We run data-centre switches with dense rows of fibre ports and replace modules while the switch is live.
We need a QSFP28 plug-in optical transceiver for 100GBASE-SR4, from a maker of small metal and plastic parts with an optics bench.

1. 200,000 a year. Factory cost aim US$45, with case and latch hardware within US$4 of it.
2. 100 Gb/s over 70 m of OM3 or 100 m of OM4 fibre.
3. Cage for SFF-8661 modules: opening 18.65 x 8.8 mm, module body 18.35 x 8.5 ±0.1 mm. The cage's roof stop needs a recess at least 10.6 wide, 1.2 deep and 4.2 long. From 48.2 mm in front of the stop, the module may grow to 19 mm wide, 3.4 above and 1.6 below the body.
4. Two sprung cage flaps, about 6 N each, catch the module 29.6 ±0.1 mm in front of the stop. It must hold 90 N and survive 125 N.
5. Host connector: card edge 16.4 x 1.0 mm, 38 contacts at 0.8 mm, ending 2.5 mm behind the stop. The connector, 18.2 mm wide, reaches 2.9 mm in front of the stop. Plugging takes up to 60 N. Supply 3.3 V, at most 3.5 W.
6. Cable: 12-fibre MPO plug (IEC 61754-7) without pins, sleeve 12.4 x 7.7 mm, spring force 8 to 12 N, 3 mm cable. The plug stands out up to 35 mm. 200 cable changes.
7. Locks by itself. Released without tools, from beyond the plug, between close neighbours above, below and beside. Extraction at most 30 N. Beige marking. Nothing over 85 mm in front of the cage.
8. Case temperature 0 to 70 °C. The cage's heat sink rests on top.
9. Class A radio emissions.
10. At most 50 g.
11. No tool with more than two side movements. The case is closed by hand, from one side, with at most one hand tool, and can be reopened for repair.

## Design

**What the cage and the plug fix**

Most of the outside is settled before I start. I measure x from the tip at the card edge and z from the body's underside. The stop face goes at x = 4.2, so the latch shoulders stand at 33.8 and the card ends at 1.7. The head begins at 52.6, which is 48.4 from the stop.

The loads are 125 N on the shoulders, 60 N on the card edge, 12 N from the plug's spring and 30 N on the release. The plug has no pins, so my ferrule carries them.

**Where the light engine sits**

The simplest layout puts lasers, lens and port together at the front. That places the hot chips in the head, outside the cage, where the heat sink can't reach. It also passes the plug's 12 N into the lens and its glue.

I put the engine near the card edge instead, with the chips between x = 14.3 and 17.5, and bridge to the port with a bought 12-fibre jumper. The port ferrule's flange pushes through a thin pin keeper onto a wall of the upper shell. About 7 mm² bears there, so 12/7 = 1.7 MPa. The lens sees only its own clip.

The laser and photodiode arrays lie 0.175 mm from their chips, which keeps the bond wires short. A moulded PPSU lens block covers them. Its 45° face turns the light by total internal reflection: at an index of 1.64 the critical angle is 37.6°, so the mirror needs no coating.

The board is 1.0 mm FR4. Two drilled notches fit round bosses of the upper shell with 0.02 mm of play. The same notches are the datum for placing the chips. Counting only the rounded half of each notch, the 60 N of plugging bears at 60/(2 x 1.6 x 0.9) = 21 MPa, and FR4 bears over 200 edgewise.

**Heat has to go up**

A single pad under the board is cheap, but it feeds the lower shell, and the sink rides on the upper one. I keep that pad and add two more, on bare lands beside the lens. They press against rails that hang from the upper shell. Each touches over about 12 x 2.75 mm. With ceramic-filled silicone of 5 W/mK squeezed to 0.4 mm, the pair has 0.0004/(5 x 66e-6) = 1.2 K/W. Even if all 3.5 W went that way, they would cost only 4 K.

The screws enter from below, which leaves the top plain for the sink. The label lies in a 0.1 mm recess and starts forward of the chips.

**Letting go of the cage**

A swinging bail has to clear a plug 35 mm long, so it would sweep about 35 mm into the row above or below. A straight pull needs no such room. I use a U-shaped slider of 0.4 mm stainless steel 304 with a soft TPU tab that reaches past the plug.

Each arm runs in a side groove and is sunk 0.8 mm where the cage's flap lies. Pulling 1.8 mm brings a 23° ramp under the flap, and its crest reaches the shoulder just as the stroke ends. A lug under each arm then meets the end of a slot in the lower shell, and further pull draws the module out. On the flat of the two lugs, 30 N gives 30/(2 x 0.4 x 0.4) = 94 MPa, which zinc bears.

Two coil springs return the slider. Wire of 0.25 mm, a mean diameter of 1.35 and 14 coils give 70,000 x 0.25⁴/(8 x 1.35³ x 14) = 1.0 N/mm. Fitted 2 mm short, they push with 4 N together at rest and about 7.5 N at full stroke.

The tab is an open frame 15.2 mm wide inside, so fingers reach the plug's sleeve from above and below. The grip starts at x = 111.3, beyond the plug's end at 107. Its underside is lower than the plug's top, so the user lifts the soft grip when changing a cable.

**Closing a noisy box**

Lanes at 25.78 Gb/s carry strong content near 12.9 GHz, where half a wavelength is 300/12.9/2 = 11.6 mm. Between the two pairs of screws the bare seam would be a slot over 20 mm long. A conductive silicone bead of 0.5 x 0.4 mm runs along each side and is squeezed to 0.3. The screwed faces are hard stops that set this gap. A conductive silicone collar closes the way round the port ferrule.

Snap joints or adhesive would save screws, but snaps hold a gasket poorly and glue spoils repair. Four M1.6 x 4 screws and a hook at the rear do both jobs.

**Shells, tools and benches**

Machining 200,000 pairs of shells from aluminium can't meet US$4 for case and latch. Folded sheet would need separate bosses, rails and a port seat. Zinc die casting gives all of these in one shot, and the 50 g limit leaves room for its weight. The roof is 0.8 mm, or 0.7 under the label, and the floor 0.7. Most of the deep pockets have 1° of draft, and only the screw holes are drilled and tapped. Nickel protects the zinc and gives the beads a conductive face.

The upper shell uses both permitted side cores, for the hooks and grooves. The slider comes from a progressive die, which asks for one thickness and reliefs at its spring fingers. The tab is moulded over its pierced ends.

The port receptacle is PBT-GF30, drawn from both ends. Blades reach through the ferrule's slot to form the latch hooks, so it needs no side core. The clip and keeper are pressed from 301 spring strip, and the pads and label are die-cut. Chips, jumper, pins, springs and screws are bought or coiled to standard wire.

**Order on the bench**

The board is soldered, the chips are glued and bonded, and the lens is aligned and glued. The jumper gets its pins and keeper, plugs onto the lens and is clipped. The collar gasket and receptacle go over the port ferrule.

The upper shell lies on its back. It takes the top pads, the slider with its tab, the springs and then the board with its optics. The lower shell, with cured beads and its pad, hooks in at the rear and closes. One driver fits all four screws. Calibration and the label come last.

**Against the brief**

1. Cost: not costed. Cast shells, a stamped slider and almost no machining serve it.
2. Reach: to be tested.
3. Cage fit: met. The body is 18.35 x 8.5 and the recess 16.95 wide, 1.7 deep and 4.2 long. The widest point, the tab, is 18.6; the front stands about 2.8 above the body and 0.5 below.
4. Retention: the shoulders meet it by calculation. The flap rests on the slider, so only about 0.5 mm of shoulder depth works. On the upper shell alone, 125/(2 x 0.5 x 1.7) = 74 MPa, while die-cast zinc yields near 200. A pull through the cable also loads the receptacle; that is to be tested.
5. Card edge: the board's sizes are met. The 38 contacts aren't in the model yet: 19 a side at 0.8 mm span 14.4 of its 16.4 mm, and for live plugging the ground contacts must reach further out, to mate first. The chips take 2.3 W and the module about 2.5 W by estimate, to be measured.
6. Port: sizes met; 200 changes not yet met. Spreading a latch finger by 0.5 mm strains its root by up to 1.5 x 1.0 x 0.5/6.9² = 1.6%, which is high for glass-filled PBT. Before release, the receptacle, which the model still has in PBT-GF30, must change to an unfilled, flame-retardant PBT that bears this strain repeatedly. That is softer, so the fingers' hold on the plug has to be worked out again, and the 200 changes tested.
7. Release: self-locking, tool-free and beige, met. It stands out 71.6 mm, or 73.4 when pulled. Extraction is estimated at 20 to 26 N dry, to be tested.
8. Heat: to be tested, and my thinnest margin. With the top at 70 °C I estimate 83 °C at the lasers, against their limit of 85. Before release the heat path through the board has to be worked out with its copper, which the model doesn't show.
9. Emissions: to be tested.
10. Mass: met, 39 g.
11. Tools and closing: met.

The jumper is the other weak spot. With all tolerances at their worst I estimate a bend radius of 26 mm, which puts 70,000 x 0.0625/26 = 168 MPa into the glass. Its life at that radius has to be worked out from the fibre's proof stress, and then needs a test.

design.py (build123d, millimetres) builds the pieces and their assembly, and ends with product, the parts list, where each made piece names the folder of its shop programs. Its other words: bodies: what moves as one, the first standing still; joins: how the copies of a body hold; joints: a tree, each at 0 in the pose drawn; flexible: thin and springy; stops: copies that meet at the end of a range; springs: their two ends; order: each copy with the way it comes from, and how far; show: about six seconds of the product at work; part_of: the larger machine; in_place: wound, tied or threaded where it sits; limbs: a latch, tab or flap that bends as part of its piece; yearly: how many are made in a year; spec: the ratings, loads, sizes and flows of such a product; turn: leaves its place by turning; tools: tool points with their payload.

FILE: design.py
"""QSFP28 100GBASE-SR4 optical transceiver. x runs from the tip at the card edge to the pull tab, z up from the body's underside."""
import math

from build123d import *


# Body: QSFP module, SFF-8661
half, height, length, stop_x = 18.35 / 2, 8.5, 72, 4.2
shoulder_x = stop_x + 29.6
head_x, ramp_end, step_x, head_top, chin = 52.6, 55, 65, 10.9, 0.5
seam, edge_r, head_r, play, draft = 3, 0.3, 0.6, 0.1, 1
lip_under, lip_top, lip_hole_d, lip_hole_at = 5.8, 6.8, 2, (3.1, 6.3)
ear, ear_end, rebate_y, rebate_end = 0.7, 3.2, 6.8, 20.8
leg_x, hook_x, hook_z, hook_reach = 7.8, 10.1, 1.8, 1.1
tongue_x, tongue_half, tongue_t = 2.7, 7.2, 0.7
label_x, label_l, label_w, label_t, label_r = 36.2, 29.5, 16.2, 0.1, 1
wall, floor, room_x, room_half, room_end = 0.8, 0.7, 8.8, 8.3, 52.4
room_steps = [(30.6, room_half), (45.4, 7.2), (room_end, 5.7)]  # where each width of the room ends, and its half
seam_gap, bead_w, bead_h, bead_out = 0.3, 0.5, 0.4, 0.4  # a conductive bead lies in the seam

# Card edge: SFF-8661, 38 pads. As the standard asks, the circuit's ground is kept apart from the case.
# The pad under the board presses it against the upper ledges; the lower ones leave room for a board of 1.1.
card_x, card_half, card_t, card_z = stop_x - 2.5, 8.2, 1, 2.25
card_top, ledge_z = card_z + card_t, card_z - play
ledges, ledge_l, ledge_w = [(11.2, 7.8), (29.5, 7.8), (38, 7.05)], 2.4, 1.6

# Screws: two in the head, and two beside the optical engine, whose bosses locate the board by its notches
screw_d, screw_l, screw_head, screw_head_h, tap_drill = 1.6, 4, 3.2, 1.3, 1.25  # ISO 7045
screw_grip, thread_depth, drill_depth = 0.75, 3.8, 4.4
head_screw_at, boss_at, notch_w, boss_play, boss_foot = (55.7, 5.9), (27, 6.6), 3.2, 0.02, 5
screws = [(x, s * y, z) for (x, y), z in ((head_screw_at, seam), (boss_at, ledge_z)) for s in (-1, 1)]  # where the shells bear on each other

# Latch slider, its grooves and its springs. The bridge stops on the head's step, and a lug under each arm ends the stroke
# just as the cage's flaps reach the top of the ramps, so that they push the slider back.
sheet, bend_r, k_factor = 0.4, 0.4, 0.38
arm_y, arm_z, tip_z, fork_top, bridge_top = 8.95, (1.4, 6.9), (3.1, 5.1), 9.3, 11.1
tip_x, crest_x, heel_x, sink_x, jog_x = 31.45, 32, 34, 38.4, 73.1
sink, tip_angle, sink_angle, jog, jog_angle = 0.8, 23, 18, 0.5, 30
window_x, finger_x, finger_z, relief = (44.4, 47.7), 46.5, (3.1, 4.6), 0.6
stroke, fork_end, key_d, keys = 1.8, 80, 2, [(77.5, 3.5), (77.5, 7.2)]
lug_end, lug_z, lug_play, shoulder_bevel, finger_play = 35.5, 0.7, 0.05, 0.3, 0.3
spring_d, spring_wire, spring_coils, spring_free, spring_fitted = 1.6, 0.25, 14, 8.5, 6.5
spring_x, spring_y, spring_z = finger_x + sheet, 7.55, 3.85
groove_y, nose_top, bend_z = arm_y - sheet / 2 - play, bridge_top - sheet - play, bridge_top - sheet - bend_r
pocket_y, pocket_end = groove_y - sink, sink_x + stroke + 0.5
finger_root, finger_tip = spring_x + bend_r, window_x[0] + relief
spring_room_x, spring_room_y = finger_x - finger_play, spring_y - spring_d / 2 - play
quarter_bend = math.pi / 2 * (bend_r + k_factor * sheet)

# Pull tab
tab_x, cheek_end, grip_x, tab_end, tab_half, tab_r = 74.6, 82.1, 111.3, 124, 9.3, 4
tab_top, cheek_bottom, rail_w, rail_h, dish = 11.1, 0.8, 1.7, 2.5, 0.6
wave = [(92, tab_top), (99, 10.2), (106.5, 8.8), (114, 10.2), (tab_end + 1, 11.3)]

# Port: MPO adapter, IEC 61754-7
axis_z, port_half, port_h, notch_half, notch_h = 5.05, 6.75, 9.8, 7.3, 3.6
bore_w, bore_h, key_w, key_h, sleeve_w, sleeve_h, sleeve_r = 8.7, 5.1, 3.1, 0.8, 12.7, 7.9, 2.5
bore_x, bore_lead, key_lead, mouth_x, mouth_r, open_h, lean = 66.7, 0.7, 0.5, 70.4, 9, 5, 0.55
catch_x, catch_slope, hook_y, latch_end, latch_y, latch_h = 70.2, 0.3, 4.3, 71.8, 4.85, 2.5
latch_root, root_t, latch_t, tip_t = 63.3, 1.1, 0.75, 0.4
socket_x, collar_l, collar_half, slot_web = 59.5, 1.6, 7.5, 1.4
gasket_room, gasket_l, gasket_wall, gasket_gap = (56.9, 58.5), 1, 1, 0.8
ferrule_x = catch_x - 8.3
bore_floor, collar_end, bulkhead_x = ferrule_x - 0.5, socket_x + collar_l, socket_x - 2 * play

# Jumper: MT ferrules, IEC 61754-5, bought to a length within 0.05. The ribbon is 0.13 too long and is drawn bowed, as it sits,
# which takes up the scatter between lens and port.
mt_w, mt_h, mt_l, short_l, flange_w, flange_h, flange_share = 6.4, 2.5, 8, 4, 7, 3, 1 / 4
pin_d, pin_y, pin_l, pin_neck, pin_head, pin_tip = 0.7, 2.3, 11, 0.4, 0.5, 0.2
keeper_t, keeper_bar, keeper_barb = 0.2, 0.4, 0.08
fibre_pitch, ribbon_w, ribbon_t, ribbon_in, ribbon_r, ribbon_angle = 0.25, 3.1, 0.3, 2, 40, 7
seat_x, flange_end = ferrule_x - mt_l - keeper_t, ferrule_x - mt_l * (1 - flange_share) + play

# Optical engine. Each array lies against its chip and is bonded straight to it, with a signal and a return wire for each lane.
die_at, die_size, optic_x, array_y, array_size = (15.6, 1.6), (2.6, 2.6, 0.25), 17.3, 1, (0.45, 1.1, 0.2)
lens_rear, lens_face, lens_half, lens_h, lens_wall, wire_room = 12.3, 19.3, 4.7, 3.2, 1, 0.9
lenslet_r, chip_radius, fibre_radius, conic, chip_gap, fibre_gap = 0.12, 0.16, 0.3, -2.7, 0.5, 0.55  # aspheres for an index of 1.64
post_l, post_lead, barb_x, barb_h, barb_out = 1.5, 0.2, (14.5, 16), 1, 0.5
clip_t, clip_h, clip_r, clip_bow, clip_flat, clip_squeeze = 0.15, 3, 1.2, 15, 2.3, 0.2

# Heat: a pad on each side of the lens leads it up two rails to the top, where the cage's sink rides; a third lies under the board
pad_x, pad_l, pad_w, pad_t, pad_gap, cut_r = 17.8, 12, 13, 1, 0.8, 0.5
top_pad_at, top_pad_w, top_pad_t, top_pad_gap, rail_y = (18.7, 6.7), 3, 0.5, 0.4, 5.45


def run(rise, angle):
    return rise / math.tan(math.radians(angle))


def sides(x, y):
    return [(x, -y), (x, y)]


def block(xs, ys, zs, mode=Mode.ADD, taper=0, r=0):
    """A pad or pocket over xs by ys, which narrows by its taper from the first of zs to the second."""
    with BuildSketch(Plane.XY.offset(zs[0])) as plan:
        with Locations((sum(xs) / 2, sum(ys) / 2)):
            Rectangle(abs(xs[1] - xs[0]), abs(ys[1] - ys[0]))
        if r:
            fillet(plan.vertices(), r)
    extrude(plan.sketch, abs(zs[1] - zs[0]), dir=(0, 0, zs[1] - zs[0]), taper=taper, mode=mode)


def pocket(xs, y, zs, taper=draft, r=0):
    block(xs, (-y, y), zs, Mode.SUBTRACT, taper, r)


def rounded(*corners):
    """A face from corners: x, y and, where it is round, a radius."""
    with BuildSketch() as outline:
        Polygon(*[corner[:2] for corner in corners], align=None)
        for x, y, *r in corners:
            if any(r):
                fillet(outline.vertices().sort_by_distance((x, y, 0))[0], *r)
    return outline.sketch


def strip(middle, t, r):
    """The section of a bent strip, from the corners of its middle line."""
    with BuildSketch() as section:
        with BuildLine():
            FilletPolyline(*middle, radius=r + t / 2)
        trace(line_width=t)
    return section.sketch


def stepped(x, gap=0):
    """The plan of the room in the shells, from x forward; with a gap, the plan of the board."""
    corners = []
    for end, y in room_steps:
        corners += [(x, y - gap, 0.5), (end - 3 * gap, y - gap, 0.5)]
        x = end - 3 * gap
    return rounded(*[(x, -y, r) for x, y, r in corners], *corners[::-1])


def room(z):
    """The room for the board, from the seam to z."""
    with BuildPart() as hollow:
        extrude(Pos(0, 0, seam) * stepped(room_x), abs(z - seam), dir=(0, 0, z - seam), taper=draft)
        fillet(hollow.edges().filter_by_position(Axis.Z, z - 0.01, z + 0.01), 0.4)
    return hollow.part


def board_ledges(places, z, to):
    for x, y in [at for ledge in places for at in sides(*ledge)]:
        block((x - ledge_l / 2, x + ledge_l / 2), (y - ledge_w / 2, y + ledge_w / 2), (z, to), taper=-draft, r=0.5)


def screw_boss():
    """About the board's top face. Its chamfered end passes the board's notch."""
    r, slope, above, below = notch_w / 2 - boss_play, math.tan(math.radians(draft)), height - wall + play - card_top, ledge_z - card_top
    return turned((0, below), (r - 0.2, below), (r + slope * (below + 0.2), below + 0.2), (r + slope * above, above), (0, above))


def side_grooves():
    """Grooves for the slider's arms, deepened into pockets for the cage's latch flaps. A lifted flap rides off over the shoulder's bevel."""
    with BuildSketch(Plane.XY.offset(arm_z[0] - play)) as plan:
        Polygon((shoulder_x - 2 * shoulder_bevel, half), (shoulder_x, half - shoulder_bevel), (shoulder_x, pocket_y), (pocket_end, pocket_y),
                (pocket_end, groove_y), (length, groove_y), (length, half), align=None)
        mirror(about=Plane.XZ)
    extrude(plan.sketch, arm_z[1] - arm_z[0] + 2 * play, dir=(0, 0, 1), mode=Mode.SUBTRACT)


def port(z):
    """The room for the receptacle, from the seam to z. Its collar stops it both ways."""
    pocket((socket_x, length + 1), port_half, (seam, z))
    pocket((bulkhead_x, collar_end + 1.5 * play), collar_half + 2.5 * play, (seam, z))


def make_upper_shell():
    roof, toe, boss = height - wall, hook_x + hook_reach, screw_boss()
    with BuildPart() as shell:
        with BuildSketch(Plane.XZ):
            add(rounded((0, lip_under, edge_r), (leg_x, lip_under, edge_r), (leg_x, 1), (room_x, 0), (toe, 0), (toe, hook_z - hook_reach), (hook_x, hook_z, head_r),
                        (hook_x, seam, edge_r), (step_x, seam), (step_x, head_top), (ramp_end, head_top), (head_x, height), (0, height)))
        extrude(amount=half, both=True)
        fillet(shell.edges().filter_by(Axis.X).group_by(Axis.Z)[-1], head_r)
        fillet(shell.edges().filter_by(Plane.XZ).filter_by(GeomType.LINE).filter_by_position(Axis.Z, height - play, head_top).filter_by_position(Axis.X, 1, ramp_end), edge_r)
        fillet(shell.edges().filter_by_position(Axis.X, step_x - play, step_x + play).filter_by_position(Axis.Z, head_top - head_r + play, head_top), 2 * play)
        with BuildSketch(Plane.XZ):  # nose, under the slider's bridge
            Polygon((step_x, seam), (length - play, seam), (length, nose_top), (step_x, nose_top), align=None)
        extrude(amount=groove_y, both=True)
        fillet(shell.edges().filter_by(Axis.X).filter_by_position(Axis.Z, nose_top - play, nose_top + play), head_r)
        pocket((leg_x, toe), room_half, (0, seam), taper=0)  # between the hooks
        pocket((leg_x, hook_x), room_half, (seam, card_top + 2 * play), taper=0)  # slot for the card
        add(room(roof), mode=Mode.SUBTRACT)
        block((stop_x + 1, leg_x), (-room_half, rebate_y - wall), (lip_under - edge_r, roof), Mode.SUBTRACT, draft, 0.5)  # cores the lip out
        block((room_x - play, rebate_end + wall), (rebate_y - wall, room_half + play), (lip_top - wall, roof + play))  # wall under the rebate
        board_ledges(ledges, card_top, roof + play)
        for s in (-1, 1):  # heat rails
            block((ledges[0][0] + 0.3, room_steps[0][0] + 0.5), (s * rail_y, s * groove_y), (card_top + top_pad_gap, roof + play), taper=-draft, r=0.5)
        under_roof = shell.edges().filter_by(Axis.X).filter_by_position(Axis.Z, roof - 0.01, roof + 0.01)
        fillet(under_roof.filter_by_position(Axis.Y, -rail_y, rail_y).filter_by_position(Axis.X, hook_x, shoulder_x), 0.4)
        with Locations(*[(x, y, card_top) for x, y in sides(*boss_at)]):
            add(boss)
        pocket((0, stop_x), half - ear, (lip_top, height), taper=0)  # recess for the cage's stop
        block((ear_end, rebate_end), (rebate_y, half), (lip_top, height), Mode.SUBTRACT)
        with Locations((*lip_hole_at, lip_top)):
            Hole(lip_hole_d / 2)
        pocket((label_x - label_l / 2 - play, label_x + label_l / 2 + play), label_w / 2 + play, (height, height - label_t), r=label_r)
        side_grooves()
        for s in (-1, 1):
            block((tip_x - 1.5 * play, shoulder_x), (s * pocket_y, s * half), (seam, tip_z[1] + 2 * play), Mode.SUBTRACT)  # slot for the arm's tip
            block((spring_room_x, spring_x + spring_fitted), (s * spring_room_y, s * half), (seam, spring_z + spring_d / 2 + play), Mode.SUBTRACT)  # spring pocket, covered by the arm
        pocket((room_end - 1, seat_x + 1), pin_y + 0.5, (seam, axis_z + 0.5))  # way for ribbon and pin heads
        pocket((seat_x - 0.02, flange_end), flange_w / 2 + play, (seam, axis_z + flange_h / 2 + play), taper=draft / 2)  # seat that bears the plug's spring
        pocket((seat_x - 0.3, flange_end + 0.3), flange_w / 2 + 0.4, (seam, seam + 0.35), taper=45)  # its lead-in
        pocket((seat_x + 0.6, flange_end), flange_w / 2, (axis_z, height), taper=2 * draft, r=0.4)  # cores the head out
        pocket((seat_x + 1, bulkhead_x + 1), mt_w / 2 + play, (seam, axis_z + mt_h / 2 + play / 2))  # way for the ferrule
        pocket(gasket_room, mt_w / 2 + gasket_gap + play / 2, (seam, axis_z + mt_h / 2 + gasket_gap))  # the cover presses the gasket in here
        with BuildSketch(Plane.YZ.offset(gasket_room[0] + play / 2)):  # its lead-in
            with Locations((0, seam)):
                Trapezoid(mt_w + 2 * gasket_wall + 0.4, 0.8, 60, align=(Align.CENTER, Align.MIN))
        extrude(amount=gasket_room[1] - gasket_room[0] - play, mode=Mode.SUBTRACT)
        port(axis_z + port_h / 2)
        pocket((socket_x, collar_end + play), 2, (seam, axis_z + port_h / 2 + 2 * play))  # clears the receptacle's gate
        pocket((collar_end, length + 1), notch_half, (seam, axis_z + notch_h / 2))  # for the receptacle's side ribs
        with Locations(*screws):  # M1.6
            for d, depth in ((screw_d, thread_depth), (tap_drill, drill_depth)):
                Cylinder(d / 2, depth, align=(Align.CENTER, Align.CENTER, Align.MIN), mode=Mode.SUBTRACT)
    return shell.part


def make_lower_shell():
    nose, toe, z = hook_x + play, hook_x + hook_reach + play, hook_z - play / 2
    with BuildPart() as shell:
        with BuildSketch(Plane.XZ):
            add(rounded((spring_room_x, seam), (spring_room_x, seam - seam_gap), (nose, seam - seam_gap, edge_r), (nose, z, head_r), (toe, z - hook_reach), (toe, 0),
                        (head_x, 0), (head_x + chin, -chin), (length, -chin), (length - play, seam)))
        extrude(amount=half, both=True)
        fillet(shell.edges().filter_by(Axis.X).filter_by_position(Axis.Z, -1, play), edge_r)
        pocket((nose, toe), room_half - play, (0, seam), taper=0)
        block((leg_x, toe), (play - room_half, room_half - play), (0, card_z - 2 * play))  # between the hooks
        block((tongue_x, leg_x), (-tongue_half, tongue_half), (0, tongue_t))  # guards the pads from below
        add(room(floor), mode=Mode.SUBTRACT)
        pocket((room_x, nose), half, (seam, floor + 0.4))  # squares the ends of the rear wall
        pocket((spring_room_x - 1, room_end + bead_out), spring_room_y, (seam, seam - seam_gap))  # the bead runs on past the springs
        board_ledges(ledges[1:], ledge_z, floor - play)
        block((toe + play, boss_at[0] - 2), (-groove_y, groove_y), (card_z - pad_gap, floor - play), taper=-draft)  # heat pedestal
        for s in (-1, 1):  # feet under the bosses
            block((boss_at[0] - boss_foot / 2, boss_at[0] + boss_foot / 2), (s * (boss_at[1] - boss_foot / 2), s * (half - edge_r)), (ledge_z, floor - play), taper=-draft, r=0.5)
        side_grooves()
        with BuildSketch(Plane.YZ.offset(shoulder_x)):  # flared slots for the arms' lugs: their sides keep the springs from spreading the arms, their ends take the pull on the tab
            y, rail = pocket_y + play + sheet + lug_play, arm_z[0] - play
            Polygon((pocket_y, rail), (pocket_y, lug_z - play), (y, lug_z - play), (y, rail - 0.35), (groove_y, rail), align=None)
            mirror(about=Plane.YZ)
        extrude(amount=lug_end + stroke - shoulder_x, mode=Mode.SUBTRACT)
        pocket((seat_x, flange_end), flange_w / 2 - 0.5, (seam, floor), r=0.5)  # cores the head out
        block((room_end + bead_out, seat_x - play), (-pin_y - 0.35, pin_y + 0.35), (seam, axis_z - 0.5), taper=draft)  # closes the way under the ribbon
        for xs in ((flange_end, gasket_room[0]), (gasket_room[1], bulkhead_x)):  # carry the ferrule
            block(xs, (play - mt_w / 2, mt_w / 2 - play), (seam, axis_z - mt_h / 2 - play / 2), taper=draft)
        port(axis_z - port_h / 2)
        with Locations(*[Location((x, y, z - screw_grip), (180, 0, 0)) for x, y, z in screws]):
            Hole(screw_d / 2 + play)
            Cylinder(screw_head / 2 + 0.15, seam, align=(Align.CENTER, Align.CENTER, Align.MIN), mode=Mode.SUBTRACT)
    return shell.part


# An arm from above: the tip that lifts the cage's flap, the sunk part where the flap lies, the long run, and the fork in the tab
arm_line = [(tip_x, arm_y), (crest_x, arm_y), (crest_x + run(sink, tip_angle), arm_y - sink), (sink_x - run(sink, sink_angle), arm_y - sink), (sink_x, arm_y),
            (jog_x, arm_y), (jog_x + run(jog, jog_angle), arm_y - jog), (fork_end, arm_y - jog)]
# An arm from the side: x, z and corner radius
arm_outline = [(length, bend_z, 0), (length, fork_top, 0.3), (fork_end, fork_top, 1), (fork_end, arm_z[0], 1),
               (lug_end, arm_z[0], 0.1), (lug_end, lug_z, 0.2), (heel_x, lug_z, 0.2), (heel_x, tip_z[0], 0.2), (tip_x, tip_z[0], 0.3),
               (tip_x, tip_z[1], 0.3), (heel_x, tip_z[1], 0.2), (heel_x, arm_z[1], 0.3), (step_x, arm_z[1], 0.1), (step_x, bend_z, 0)]


def window_outline(tip):
    """The slot round a spring finger that ends at x = tip."""
    (x0, x1), (z0, z1) = window_x, finger_z
    return [(x0, z0 - relief, 0.2), (x1, z0 - relief, 0.25), (x1, z0, 0.25), (tip, z0, 0), (tip, z1, 0), (x1, z1, 0.25), (x1, z1 + relief, 0.25), (x0, z1 + relief, 0.2)]


def make_slider():
    reach, top = arm_y - sheet / 2 - bend_r - (finger_root - finger_tip - quarter_bend), bridge_top - sheet / 2
    with BuildPart() as slider:
        extrude(strip(arm_line, sheet, bend_r), bridge_top, dir=(0, 0, 1))
        with BuildSketch(Plane.XZ):
            add(rounded(*arm_outline))
            add(rounded(*window_outline(finger_root)), mode=Mode.SUBTRACT)
            with Locations(*keys):  # the tab's plastic runs through these
                Circle(key_d / 2, mode=Mode.SUBTRACT)
        extrude(amount=half, both=True, mode=Mode.INTERSECT)
        finger = strip([(finger_root + play, arm_y), (finger_x + sheet / 2, arm_y), (finger_x + sheet / 2, reach)], sheet, bend_r)
        extrude(Pos(0, 0, finger_z[0]) * finger, finger_z[1] - finger_z[0], dir=(0, 0, 1))
        mirror(about=Plane.XZ)
        bridge = strip([(-arm_y, bend_z - play), (-arm_y, top), (arm_y, top), (arm_y, bend_z - play)], sheet, bend_r)
        extrude(Plane.YZ.offset(step_x) * bridge, length - step_x, dir=(1, 0, 0))
    return slider.part


def wave_band(top, bottom, x0=tab_x, x1=tab_end + 2):
    """The tab's wave from the side, between two depths under its top."""
    with BuildSketch(Plane.XZ) as band:
        with BuildLine():
            for drop in (top, bottom):
                points = [(x, z - drop) for x, z in wave]
                Line((x0, tab_top - drop), points[0])
                Spline(*points, tangents=((1, 0), (1, 0)))
                Line(points[-1], (x1, points[-1][1]))
            for x, z in ((x0, tab_top), (x1, wave[-1][1])):
                Line((x, z - top), (x, z - bottom))
        make_face()
    return band.sketch


def make_pull_tab():
    inner, under, slope, all_z = tab_half - rail_w, tab_top - rail_h, 0.08, (0, 2 * tab_top)
    with BuildPart() as dishes:
        for depths in ((-1, dish), (rail_h - dish, rail_h + 1)):
            extrude(wave_band(*depths), tab_half, both=True)
        block((grip_x - 5, tab_end - rail_w), (-inner, inner), all_z, Mode.INTERSECT, r=tab_r - rail_w)
    with BuildPart() as cheeks:
        with BuildSketch(Plane.XZ):
            add(rounded((tab_x, under + 0.5), (tab_x + slope, arm_z[0] - play), (tab_x + 0.8, cheek_bottom), (cheek_end - slope, cheek_bottom, 0.6),
                        (cheek_end, under, 1.5), (cheek_end + 2, under), (cheek_end + 2, under + 0.5)))
        extrude(amount=tab_half, both=True)
        with BuildSketch(Plane.YZ):
            Polygon((inner, under + 0.5), (inner + slope, cheek_bottom), (tab_half - slope, cheek_bottom), (tab_half, under + 0.5), align=None)
            mirror(about=Plane.YZ)
        extrude(amount=tab_end, mode=Mode.INTERSECT)
    with BuildPart() as tab:
        extrude(wave_band(0, rail_h), tab_half + 1, both=True)
        block((0, tab_end), (-tab_half, tab_half), all_z, Mode.INTERSECT, r=tab_r)
        fillet(tab.edges().filter_by(Axis.Y).group_by(Axis.X)[0].sort_by(Axis.Z)[-1], 1)
        rim = (tab.edges() - tab.edges().filter_by(Axis.Z) - tab.edges().filter_by(Axis.Y)).filter_by_position(Axis.X, tab_x + 1, tab_end + 1)
        fillet(rim, 0.4)
        add(dishes.part, mode=Mode.SUBTRACT)
        pocket((0, grip_x), inner, all_z, taper=0, r=1)
        add(cheeks.part)
        add(make_slider(), mode=Mode.SUBTRACT)
    return tab.part

def hook_slot():
    """Locates the ferrule by its corners, and frees the latches' hooks in the mould."""
    grow = (catch_x - socket_x) * math.tan(math.radians(lean))
    with BuildPart() as slot:
        with BuildSketch(Plane.YZ.offset(socket_x)):
            Rectangle(mt_w + 1.3 * play, latch_h + 2 * grow)
            Rectangle(2 * hook_y, slot_web)
            with GridLocations(hook_y + latch_y - 2 * play, 0, 2, 1):
                Rectangle(latch_y - hook_y + 2 * play + 2 * grow, latch_h + 2 * grow)
        extrude(amount=catch_x + catch_slope - socket_x, taper=lean)
        with BuildSketch():  # the catch slopes, so that the plug comes out once its sleeve is drawn back
            Polygon((catch_x, latch_y), (catch_x + catch_slope, hook_y), (length, hook_y), (length, latch_y), align=None)
            mirror(about=Plane.XZ)
        extrude(amount=latch_h, both=True, mode=Mode.SUBTRACT)
    return slot.part


def latches():
    """They taper from the root; the tips lead the plug's ridges in and its sleeve over."""
    with BuildPart() as pair:
        with BuildSketch(Plane.YZ.offset(latch_root)):
            Rectangle(sleeve_w, latch_h + play)
        extrude(amount=latch_end - latch_root, taper=lean)
        with BuildSketch():
            Polygon((latch_root, hook_y), (latch_end - 1, hook_y), (latch_end, latch_y), (latch_end, latch_y + tip_t), (latch_end - 1, latch_y + latch_t),
                    (latch_root, latch_y + root_t), align=None)
            mirror(about=Plane.XZ)
        extrude(amount=latch_h, both=True, mode=Mode.INTERSECT)
    return pair.part


def make_receptacle():
    """About the optical axis."""
    w, h, mouth = 2 * (port_half - 2 * play), port_h - play, length - play
    with BuildPart() as socket:
        with BuildSketch(Plane.YZ.offset(socket_x)):  # collar, trapped between the shells
            Rectangle(2 * collar_half, h)
        extrude(amount=collar_l)
        for size, end in (((w, h), mouth), ((2 * (notch_half - 0.15), notch_h - play), latch_root)):  # body and side ribs
            with BuildSketch(Plane.YZ.offset(collar_end)):
                Rectangle(*size)
            extrude(amount=end - collar_end, taper=lean)
        with BuildSketch(Plane.YZ.offset(bore_x)):  # room for the plug's sleeve, open at the sides
            RectangleRounded(sleeve_w, sleeve_h, sleeve_r)
            Rectangle(2 * mouth_r, open_h)
        extrude(amount=mouth - bore_x, taper=-lean, mode=Mode.SUBTRACT)
        with BuildSketch(Plane.YZ.offset(mouth_x)):  # the mouth's corners lead the plug in
            RegularPolygon(mouth_r, 4)
            Rectangle(2 * mouth_r, sleeve_h - play, mode=Mode.INTERSECT)
        extrude(amount=mouth - mouth_x, taper=-4, mode=Mode.SUBTRACT)
        with BuildSketch() as bore:
            RectangleRounded(bore_w, bore_h, 0.6)
        with BuildSketch() as key:
            Rectangle(key_w, bore_h / 2 + key_h, align=(Align.CENTER, Align.MIN))
        for section, lead in ((bore.sketch, bore_lead), (key.sketch, key_lead)):  # keyed bore, with a funnel at its mouth
            extrude(Plane.YZ.offset(bore_floor) * section, bore_x - bore_floor, taper=-lean, mode=Mode.SUBTRACT)
            extrude(Plane.YZ.offset(bore_x - lead) * section, lead, taper=-45, mode=Mode.SUBTRACT)
        with BuildSketch(Plane.YZ.offset(latch_root)):  # windows in which the latches spread
            Rectangle(2 * mouth_r, notch_h)
        extrude(amount=bore_x - latch_root, taper=-lean, mode=Mode.SUBTRACT)
        add(latches())
        add(hook_slot(), mode=Mode.SUBTRACT)
    return socket.part


def make_board():
    with BuildPart() as board:
        with BuildSketch():
            add(stepped(card_x, room_half - card_half))
            with Locations(*sides(boss_at[0], boss_at[1] + 1)):  # drilled notches, the datum from which the chips are placed
                SlotCenterToCenter(2 + 2 * play, notch_w, rotation=90, mode=Mode.SUBTRACT)
        extrude(amount=card_t)
    return board.part


def lenslet(radius):
    """A hyperbolic cap with this radius at its vertex."""
    curve = [(r, r * r / (radius + math.sqrt(radius ** 2 - (1 + conic) * r * r))) for r in (lenslet_r * n / 8 for n in range(-8, 9))]
    sag = curve[-1][1]
    with BuildPart() as cap:
        with BuildSketch(Plane.XZ):
            with BuildLine():
                Spline(*[(r, sag - z) for r, z in curve])
                Line((lenslet_r, 0), (-lenslet_r, 0))
            make_face()
            split(bisect_by=Plane.YZ)
        revolve(axis=Axis.Z)
    return cap.part


def make_lens():
    """About the optical axis: twelve lenses over the arrays, a mirror, and twelve before the fibres."""
    base = card_top - axis_z
    top, ceiling, recess = base + lens_h, base + chip_gap, lens_face - fibre_gap
    channels = [(n - 5.5) * fibre_pitch for n in range(12)]
    chip_lens, fibre_lens = lenslet(chip_radius), lenslet(fibre_radius)
    with BuildPart() as lens:
        block((lens_rear, lens_face), (-lens_half, lens_half), (base, top), r=0.5)
        pocket((lens_rear + lens_wall, lens_face - lens_wall), lens_half - lens_wall, (base, base + wire_room), r=0.3)  # room for the chips and their wires
        block((optic_x - 0.3, recess), (-1.8, 1.8), (base + wire_room, ceiling), taper=draft)
        with BuildSketch(Plane.XZ):  # 45 degree mirror
            Polygon((optic_x - 0.2, -0.2), (optic_x + 0.4, 0.4), (optic_x + 0.6, top), (optic_x - 1, top), (optic_x - 0.8, -0.2), align=None)
        extrude(amount=2, both=True, mode=Mode.SUBTRACT)
        pocket((recess, lens_face), 1.7, (-0.6, 0.6), taper=0)
        with Locations(*[Location((optic_x, y, ceiling), (180, 0, 0)) for y in channels]):
            add(chip_lens)
        with Locations(*[Location((recess, y, 0), (0, 90, 0)) for y in channels]):
            add(fibre_lens)
        with BuildSketch(Plane.YZ.offset(lens_face)):  # posts for the MT ferrule, with a lead-in
            with GridLocations(2 * pin_y, 0, 2, 1):
                Circle((pin_d - 0.01) / 2)
        extrude(amount=post_l - 2 * post_lead)
        extrude(lens.faces().filter_by(Axis.X).group_by(Axis.X)[-1], 2 * post_lead, taper=25)
        with BuildSketch(Plane.XY.offset(-barb_h / 2)):  # barbs for the clip, which is pushed on along the fibres
            Polygon((barb_x[0], lens_half), (barb_x[1], lens_half), (barb_x[0] + 0.4, lens_half + barb_out), (barb_x[0], lens_half + barb_out), align=None)
            mirror(about=Plane.XZ)
        extrude(amount=barb_h, dir=(0, 0, 1))
    return lens.part


# The clip from above. Its back is drawn free; it presses the ferrule on the lens at both sides of the ribbon, over its whole height
clip_x, clip_y, clip_back = barb_x[0] - 1, lens_half + (clip_t + play) / 2, lens_face + short_l - clip_squeeze + clip_t / 2
clip_side = [(clip_back, clip_flat), (clip_back + run(clip_y - clip_flat, 90 - clip_bow), clip_y), (clip_x, clip_y)]
clip_line = [(x, -y) for x, y in clip_side[::-1]] + clip_side
clip_window, clip_window_half = (barb_x[0], barb_x[1] + 0.3), (barb_h + play) / 2
ribbon_slot_half, ribbon_slot_top = ribbon_w / 2 + 2 * play, ribbon_t


def make_clip():
    with BuildPart() as clip:
        extrude(strip(clip_line, clip_t, clip_r), clip_h / 2, both=True)
        pocket(clip_window, half, (-clip_window_half, clip_window_half), taper=0)
        pocket((lens_face, length), ribbon_slot_half, (-clip_h, ribbon_slot_top), taper=0)
    return clip.part


def keeper_outline():
    """An arch over the ribbon. Its bar springs, and its legs snap round the grooves of the pins."""
    w, h, r = flange_w / 2, flange_h / 2, pin_neck / 2
    seat, barb = pin_y + r + 0.02, pin_y + r - keeper_barb
    leg = [(w, h, 0.3), (w, -h, 0.3), (seat + 0.2, -h, 0.1), (barb, -2 * r - 0.1, 0), (barb, -r, 0), (seat, -r / 2, 0), (seat, r + 0.02, 0.15),
           (pin_y - r, r + 0.02, 0.1), (pin_y - r, h - keeper_bar, 0.2)]
    return leg[::-1] + [(-y, z, r) for y, z, r in leg]


def make_keeper():
    with BuildPart() as keeper:
        extrude(rounded(*keeper_outline()), keeper_t)
    return keeper.part


def oblong(l, w, t, r=0):
    with BuildPart() as piece:
        block((-l / 2, l / 2), (-w / 2, w / 2), (0, t), r=r)
    return piece.part


def make_gasket():
    """A collar that grips the port's ferrule."""
    w, h = mt_w - play, mt_h - play
    with BuildPart() as gasket:
        with BuildSketch():
            RectangleRounded(w + 2 * gasket_wall, h + 2 * gasket_wall, cut_r)
            Rectangle(w, h, mode=Mode.SUBTRACT)
        extrude(amount=gasket_l)
    return gasket.part


def make_seam_bead(s):
    """As dispensed, along the room's wall on the side s."""
    x, line = hook_x + 0.7, []
    for end, y in room_steps:
        line += [(x, s * (y + bead_out)), (min(end + bead_out, room_end), s * (y + bead_out))]
        x = end + bead_out
    with BuildPart() as bead:
        extrude(strip(line, bead_w, 0.2), bead_h, dir=(0, 0, 1))
    return bead.part


def make_thermal_pad():
    return oblong(pad_l, pad_w, pad_t, cut_r)


def make_top_pad():
    return oblong(pad_l, top_pad_w, top_pad_t, cut_r)


def make_label():
    return oblong(label_l, label_w, label_t, label_r)


def make_ribbon():
    """About the optical axis."""
    start, end, lead = lens_face + short_l, ferrule_x - mt_l, 2.6
    crest = ((start + end) / 2, run((end - start) / 2 - lead, 90 - ribbon_angle))
    with BuildPart() as ribbon:
        side = strip([(start - ribbon_in, 0), (start + lead, 0), crest, (end - lead, 0), (end + ribbon_in, 0)], ribbon_t, ribbon_r)
        extrude(Plane.XZ * side, ribbon_w / 2, both=True)
    return ribbon.part


def make_ferrule(l):
    """Its polished face lies at x = 0 and looks along +x."""
    with BuildPart() as ferrule:
        block((-l, 0), (-mt_w / 2, mt_w / 2), (-mt_h / 2, mt_h / 2))
        block((-l, l * flange_share - l), (-flange_w / 2, flange_w / 2), (-flange_h / 2, flange_h / 2))
        pocket((-l, ribbon_in - l), ribbon_w / 2, (-ribbon_t / 2, ribbon_t / 2), taper=0)
        with BuildSketch(Plane.YZ):
            with GridLocations(2 * pin_y, 0, 2, 1):
                Circle(pin_d / 2)
        extrude(amount=-l, mode=Mode.SUBTRACT)
    return ferrule.part


def turned(*outline):
    with BuildPart() as piece:
        with BuildSketch(Plane.XZ):
            Polygon(*outline, align=None)
        revolve(axis=Axis.Z)
    return piece.part


def make_guide_pin():
    r, neck, groove, tip = pin_d / 2, pin_neck / 2, keeper_t + play / 2, pin_l - pin_head
    return turned((0, -pin_head), (r, -pin_head), (r, 0), (neck, 0), (neck, groove), (r, groove), (r, tip - 0.5), (pin_tip / 2, tip), (0, tip))


def make_spring():
    r = spring_d / 2
    return turned((r - spring_wire, 0), (r, 0), (r, spring_fitted), (r - spring_wire, spring_fitted))


def make_screw():
    r, head = screw_d / 2, screw_head / 2
    return turned((0, -screw_l), (r - 0.2, -screw_l), (r, 0.2 - screw_l), (r, 0), (head, 0), (head, 0.6), (1, screw_head_h), (0, screw_head_h))


if __name__ == "__main__":
    body, optics, along_x = Pos(0, 0, chin), Pos(0, 0, chin + axis_z), Location(Plane.YZ)
    pin, spring, screw, die, array = make_guide_pin(), make_spring(), make_screw(), oblong(*die_size), oblong(*array_size)
    assembly = Compound(children=[
        body * make_upper_shell(),  # Upper shell-1
        body * make_lower_shell(),  # Lower shell-1
        body * make_slider(),  # Latch slider-1
        body * make_pull_tab(),  # Pull tab-1
        *[body * Pos(x, y, spring_z) * along_x * spring for x, y in sides(spring_x, spring_y)],  # Return spring
        *[body * Pos(x, y, z - screw_grip) * Rot(180, 0, 0) * screw for x, y, z in screws],  # Screw
        body * Pos(0, 0, card_z) * make_board(),  # Circuit board-1
        body * Pos(die_at[0], -die_at[1], card_top) * die,  # Laser driver-1
        body * Pos(*die_at, card_top) * die,  # Receiver amplifier-1
        body * Pos(optic_x, -array_y, card_top) * array,  # Laser array-1
        body * Pos(optic_x, array_y, card_top) * array,
        optics * make_lens(),  # Lens block-1
        optics * Pos(ferrule_x, 0, 0) * make_ferrule(mt_l),  # MT ferrule-1
        optics * Pos(lens_face, 0, 0) * Rot(0, 0, 180) * make_ferrule(short_l),  # Short ferrule-1
        optics * make_ribbon(),  # Fibre ribbon-1
        optics * make_clip(),  # Ferrule clip-1
        *[optics * Pos(x, y, 0) * along_x * pin for x, y in sides(seat_x, pin_y)],  # Guide pin
        optics * Pos(seat_x, 0, 0) * along_x * make_keeper(),  # Pin keeper-1
        optics * Pos((sum(gasket_room) - gasket_l) / 2, 0, 0) * along_x * make_gasket(),  # EMI gasket-1
        optics * make_receptacle(),  # MPO receptacle-1
        body * Pos(pad_x, 0, card_z - pad_t) * make_thermal_pad(),  # Thermal pad-1
        *[body * Pos(x, y, card_top + top_pad_gap - top_pad_t) * make_top_pad() for x, y in sides(*top_pad_at)],  # Top thermal pad
        body * Pos(0, 0, seam - seam_gap) * make_seam_bead(-1),  # Near seam gasket-1
        body * Pos(0, 0, seam - seam_gap) * make_seam_bead(1),  # Far seam gasket-1
        body * Pos(label_x, 0, height - label_t) * make_label(),  # Label-1
    ])

up, down, front, rear = [0, 0, 1], [0, 0, -1], [1, 0, 0], [-1, 0, 0]
chips = "Laser array", "Photodiode array", "Laser driver", "Receiver amplifier"
product = {
    "name": "QSFP28 100G SR4 optical transceiver",
    "yearly": 200000,
    "part_of": "network switch",
    "pieces": {
        "Upper shell": {"folder": "upper_shell", "material": "zinc", "finish": "nickel"},
        "Lower shell": {"folder": "lower_shell", "material": "zinc", "finish": "nickel"},
        "Latch slider": {"folder": "slider", "material": "stainless steel 304", "finish": "stainless steel"},
        "Pull tab": {"folder": "pull_tab", "material": "TPU", "finish": "#b9a577 plastic"},
        "Return spring": {"folder": "spring", "material": "stainless steel 304", "finish": "stainless steel"},
        "Circuit board": {"folder": "board", "material": "FR4", "finish": "green plastic"},
        "Lens block": {"folder": "lens", "material": "PPSU", "finish": "clear"},
        "Ferrule clip": {"folder": "clip", "material": "stainless spring steel 301", "finish": "stainless steel", "flexible": True},
        "Pin keeper": {"folder": "keeper", "material": "stainless spring steel 301", "finish": "stainless steel", "flexible": True},
        "MPO receptacle": {"folder": "receptacle", "material": "PBT-GF30 V0", "finish": "black plastic"},
        "EMI gasket": {"folder": "gasket", "material": "silicone", "finish": "grey rubber"},
        "Thermal pad": {"folder": "thermal_pad", "material": "silicone", "finish": "#8fa3b8 rubber"},
        "Top thermal pad": {"folder": "top_pad", "material": "silicone", "finish": "#8fa3b8 rubber"},
        **{f"{side} seam gasket": {"bought": f"form-in-place EMI gasket, conductive silicone bead {bead_w} x {bead_h}", "material": "silicone", "finish": "dark grey rubber", "grams": 0.02}
           for side in ("Near", "Far")},
        "Label": {"folder": "label", "material": "PET", "finish": "white plastic"},
        "Screw": {"bought": f"ISO7045 M{screw_d}x{screw_l}"},  # with a locking patch on its thread
        "Laser driver": {"bought": "4 x 25G VCSEL driver chip with clock recovery, 3.3 V 1.2 W", "material": "silicon", "finish": "dark grey plastic", "grams": 0.004},
        "Receiver amplifier": {"bought": "4 x 25G transimpedance amplifier chip with clock recovery, 3.3 V 1 W", "material": "silicon", "finish": "dark grey plastic", "grams": 0.004},
        "Laser array": {"bought": "1 x 4 VCSEL array chip, 850 nm, 0.25 pitch, 0.06 W", "material": "gallium arsenide", "finish": "gold", "grams": 0.0003},
        "Photodiode array": {"bought": "1 x 4 PIN photodiode array chip, 850 nm, 0.25 pitch", "material": "gallium arsenide", "finish": "gold", "grams": 0.0003},
        "MT ferrule": {"bought": "MT ferrule, 12 fibres, multimode", "material": "PPS-GF40", "finish": "dark grey plastic", "grams": 0.2},
        "Short ferrule": {"bought": "short MT ferrule, 4 long, 12 fibres, multimode", "material": "PPS-GF40", "finish": "dark grey plastic", "grams": 0.06},
        "Fibre ribbon": {"bought": "12-fibre ribbon, bend-insensitive OM4 50/125", "material": "glass", "finish": "#5fc9c9 plastic", "grams": 0.02},
        "Guide pin": {"bought": "MT guide pin 0.7 x 11, grooved", "material": "stainless steel 303", "finish": "stainless steel", "grams": 0.03},
    },
    "bodies": {"module": ["Upper shell-1"], "slider": ["Latch slider-1", "Pull tab-1"]},
    "joins": [["Pull tab-1", "Latch slider-1", "overmould"], ["Ferrule clip-1", "Lens block-1", "snap"], ["Label-1", "Upper shell-1", "glue"],
              *[["Pin keeper-1", f"Guide pin-{n}", "snap"] for n in (1, 2)], *[[f"{side} seam gasket-1", "Lower shell-1", "glue"] for side in ("Near", "Far")],
              ["Thermal pad-1", "Lower shell-1", "glue"], *[[f"Top thermal pad-{n}", "Upper shell-1", "glue"] for n in (1, 2)],  # they cling by their own tack, and the board squeezes them
              *[[f"{piece}-1", "Circuit board-1", "glue"] for piece in (*chips, "Lens block")],  # the chips are wire-bonded too
              *[["Fibre ribbon-1", ferrule, "glue"] for ferrule in ("MT ferrule-1", "Short ferrule-1")]],
    "joints": [{"name": "release", "type": "slide", "on": "module", "moves": "slider", "at": [finger_x, 0, chin + spring_z], "axis": front, "range": [0, stroke]}],
    "stops": [{"joint": "release", "at": at, "between": ["Latch slider-1", shell]} for at, shell in ((0, "Upper shell-1"), (stroke, "Lower shell-1"))],
    "springs": [{"copy": f"Return spring-{n}", "from": ["slider", [x, y, chin + spring_z]], "to": ["module", [x + spring_fitted, y, chin + spring_z]]}
                for n, (x, y) in enumerate(sides(spring_x, spring_y), 1)],
    "limbs": [{"name": f"{side} plug latch", "of": "MPO receptacle-1", "at": [latch_root, s * (latch_y + root_t / 2), 0], "axis": [0, 0, s], "range": [0, 3.7],
               "box": [[latch_root + play, s * 5.1 - 0.95, -latch_h / 2 - play], [length, s * 5.1 + 0.95, latch_h / 2 + play]]} for s, side in ((-1, "near"), (1, "far"))],
    "order": [
        {"group": "jumper", "steps": [
            {"put": ["Fibre ribbon-1"]}, {"put": ["MT ferrule-1"], "from": front, "travel": 5}, {"put": ["Short ferrule-1"], "from": rear, "travel": 5},
            {"put": ["Guide pin-1", "Guide pin-2"], "from": front, "travel": 12}, {"put": ["Pin keeper-1"], "from": up, "travel": 5}]},
        {"group": "engine", "steps": [  # a nest carries the board and the receptacle until they lie in the shell
            {"put": ["Circuit board-1"]},
            *[{"put": [f"{chip}-1"], "from": up, "travel": 5} for chip in chips],
            {"put": ["Lens block-1"], "from": up, "travel": 6}, {"put": ["@jumper"], "path": [[post_l + 0.2, 0, 0], [0, 0, 8]]},
            {"put": ["Ferrule clip-1"], "path": [[3, 0, 0], [0, 0, 6]]},
            {"put": ["EMI gasket-1"], "from": front, "travel": 10}, {"put": ["MPO receptacle-1"], "from": front, "travel": 10}]},
        {"group": "latch", "steps": [{"put": ["Latch slider-1"]}, {"put": ["Pull tab-1"], "from": front, "travel": 10}]},  # the tab is moulded in place
        {"group": "cover", "steps": [{"put": ["Lower shell-1"]}, {"put": ["Near seam gasket-1", "Far seam gasket-1"], "in_place": "poured"},
                                     {"put": ["Thermal pad-1"], "from": up, "travel": 5}]},
        {"put": ["Upper shell-1"]},
        {"put": ["Top thermal pad-1", "Top thermal pad-2"], "from": down, "travel": 8},
        {"put": ["@latch"], "turn": {"at": [step_x, 0, chin + bridge_top], "axis": [0, 1, 0], "angle": -10}, "from": front, "travel": 45},
        {"put": ["Return spring-1", "Return spring-2"], "from": down, "travel": 8},
        {"put": ["@engine"], "from": down, "travel": 15},
        {"put": ["@cover"], "turn": {"at": [hook_x + play, 0, chin + hook_z], "axis": [0, 1, 0], "angle": 6}, "path": [[1.5, 0, -0.5], [0, 0, -12]]},
        {"put": [f"Screw-{n}" for n in (1, 2, 3, 4)], "from": down, "travel": 10},
        {"put": ["Label-1"], "from": up, "travel": 5}],
    "show": [{"move": {"release": stroke}, "seconds": 2}, {"move": {"release": 0}, "seconds": 1}] * 2,
    "spec": {
        "size": [tab_end, 2 * tab_half, None], "grams": 39, "volts": 3.3, "watts": 3.5,  # the power class; the chips take about 2.3
        "mates": [["Upper shell-1", "QSFP module"], ["MPO receptacle-1", "MPO adapter"], ["MT ferrule-1", "MT ferrule"]],
        "swap": {"pull": front, "grip": "Pull tab-1", "release": "release", "tools": False},
        "loads": [{"on": "Pull tab-1", "newtons": 30, "way": front, "at": [tab_end - 6, 0, chin + 9.5]},  # extraction
                  {"on": "Circuit board-1", "newtons": 60, "way": front, "at": [card_x, 0, chin + card_z + card_t / 2]},  # insertion
                  {"on": "MT ferrule-1", "newtons": 12, "way": rear, "at": [ferrule_x, 0, chin + axis_z]},  # the plug's spring
                  {"on": "Upper shell-1", "newtons": 125, "way": rear, "at": [shoulder_x, -groove_y, chin + 6]}],  # the cage's flaps against a pull
    },
}
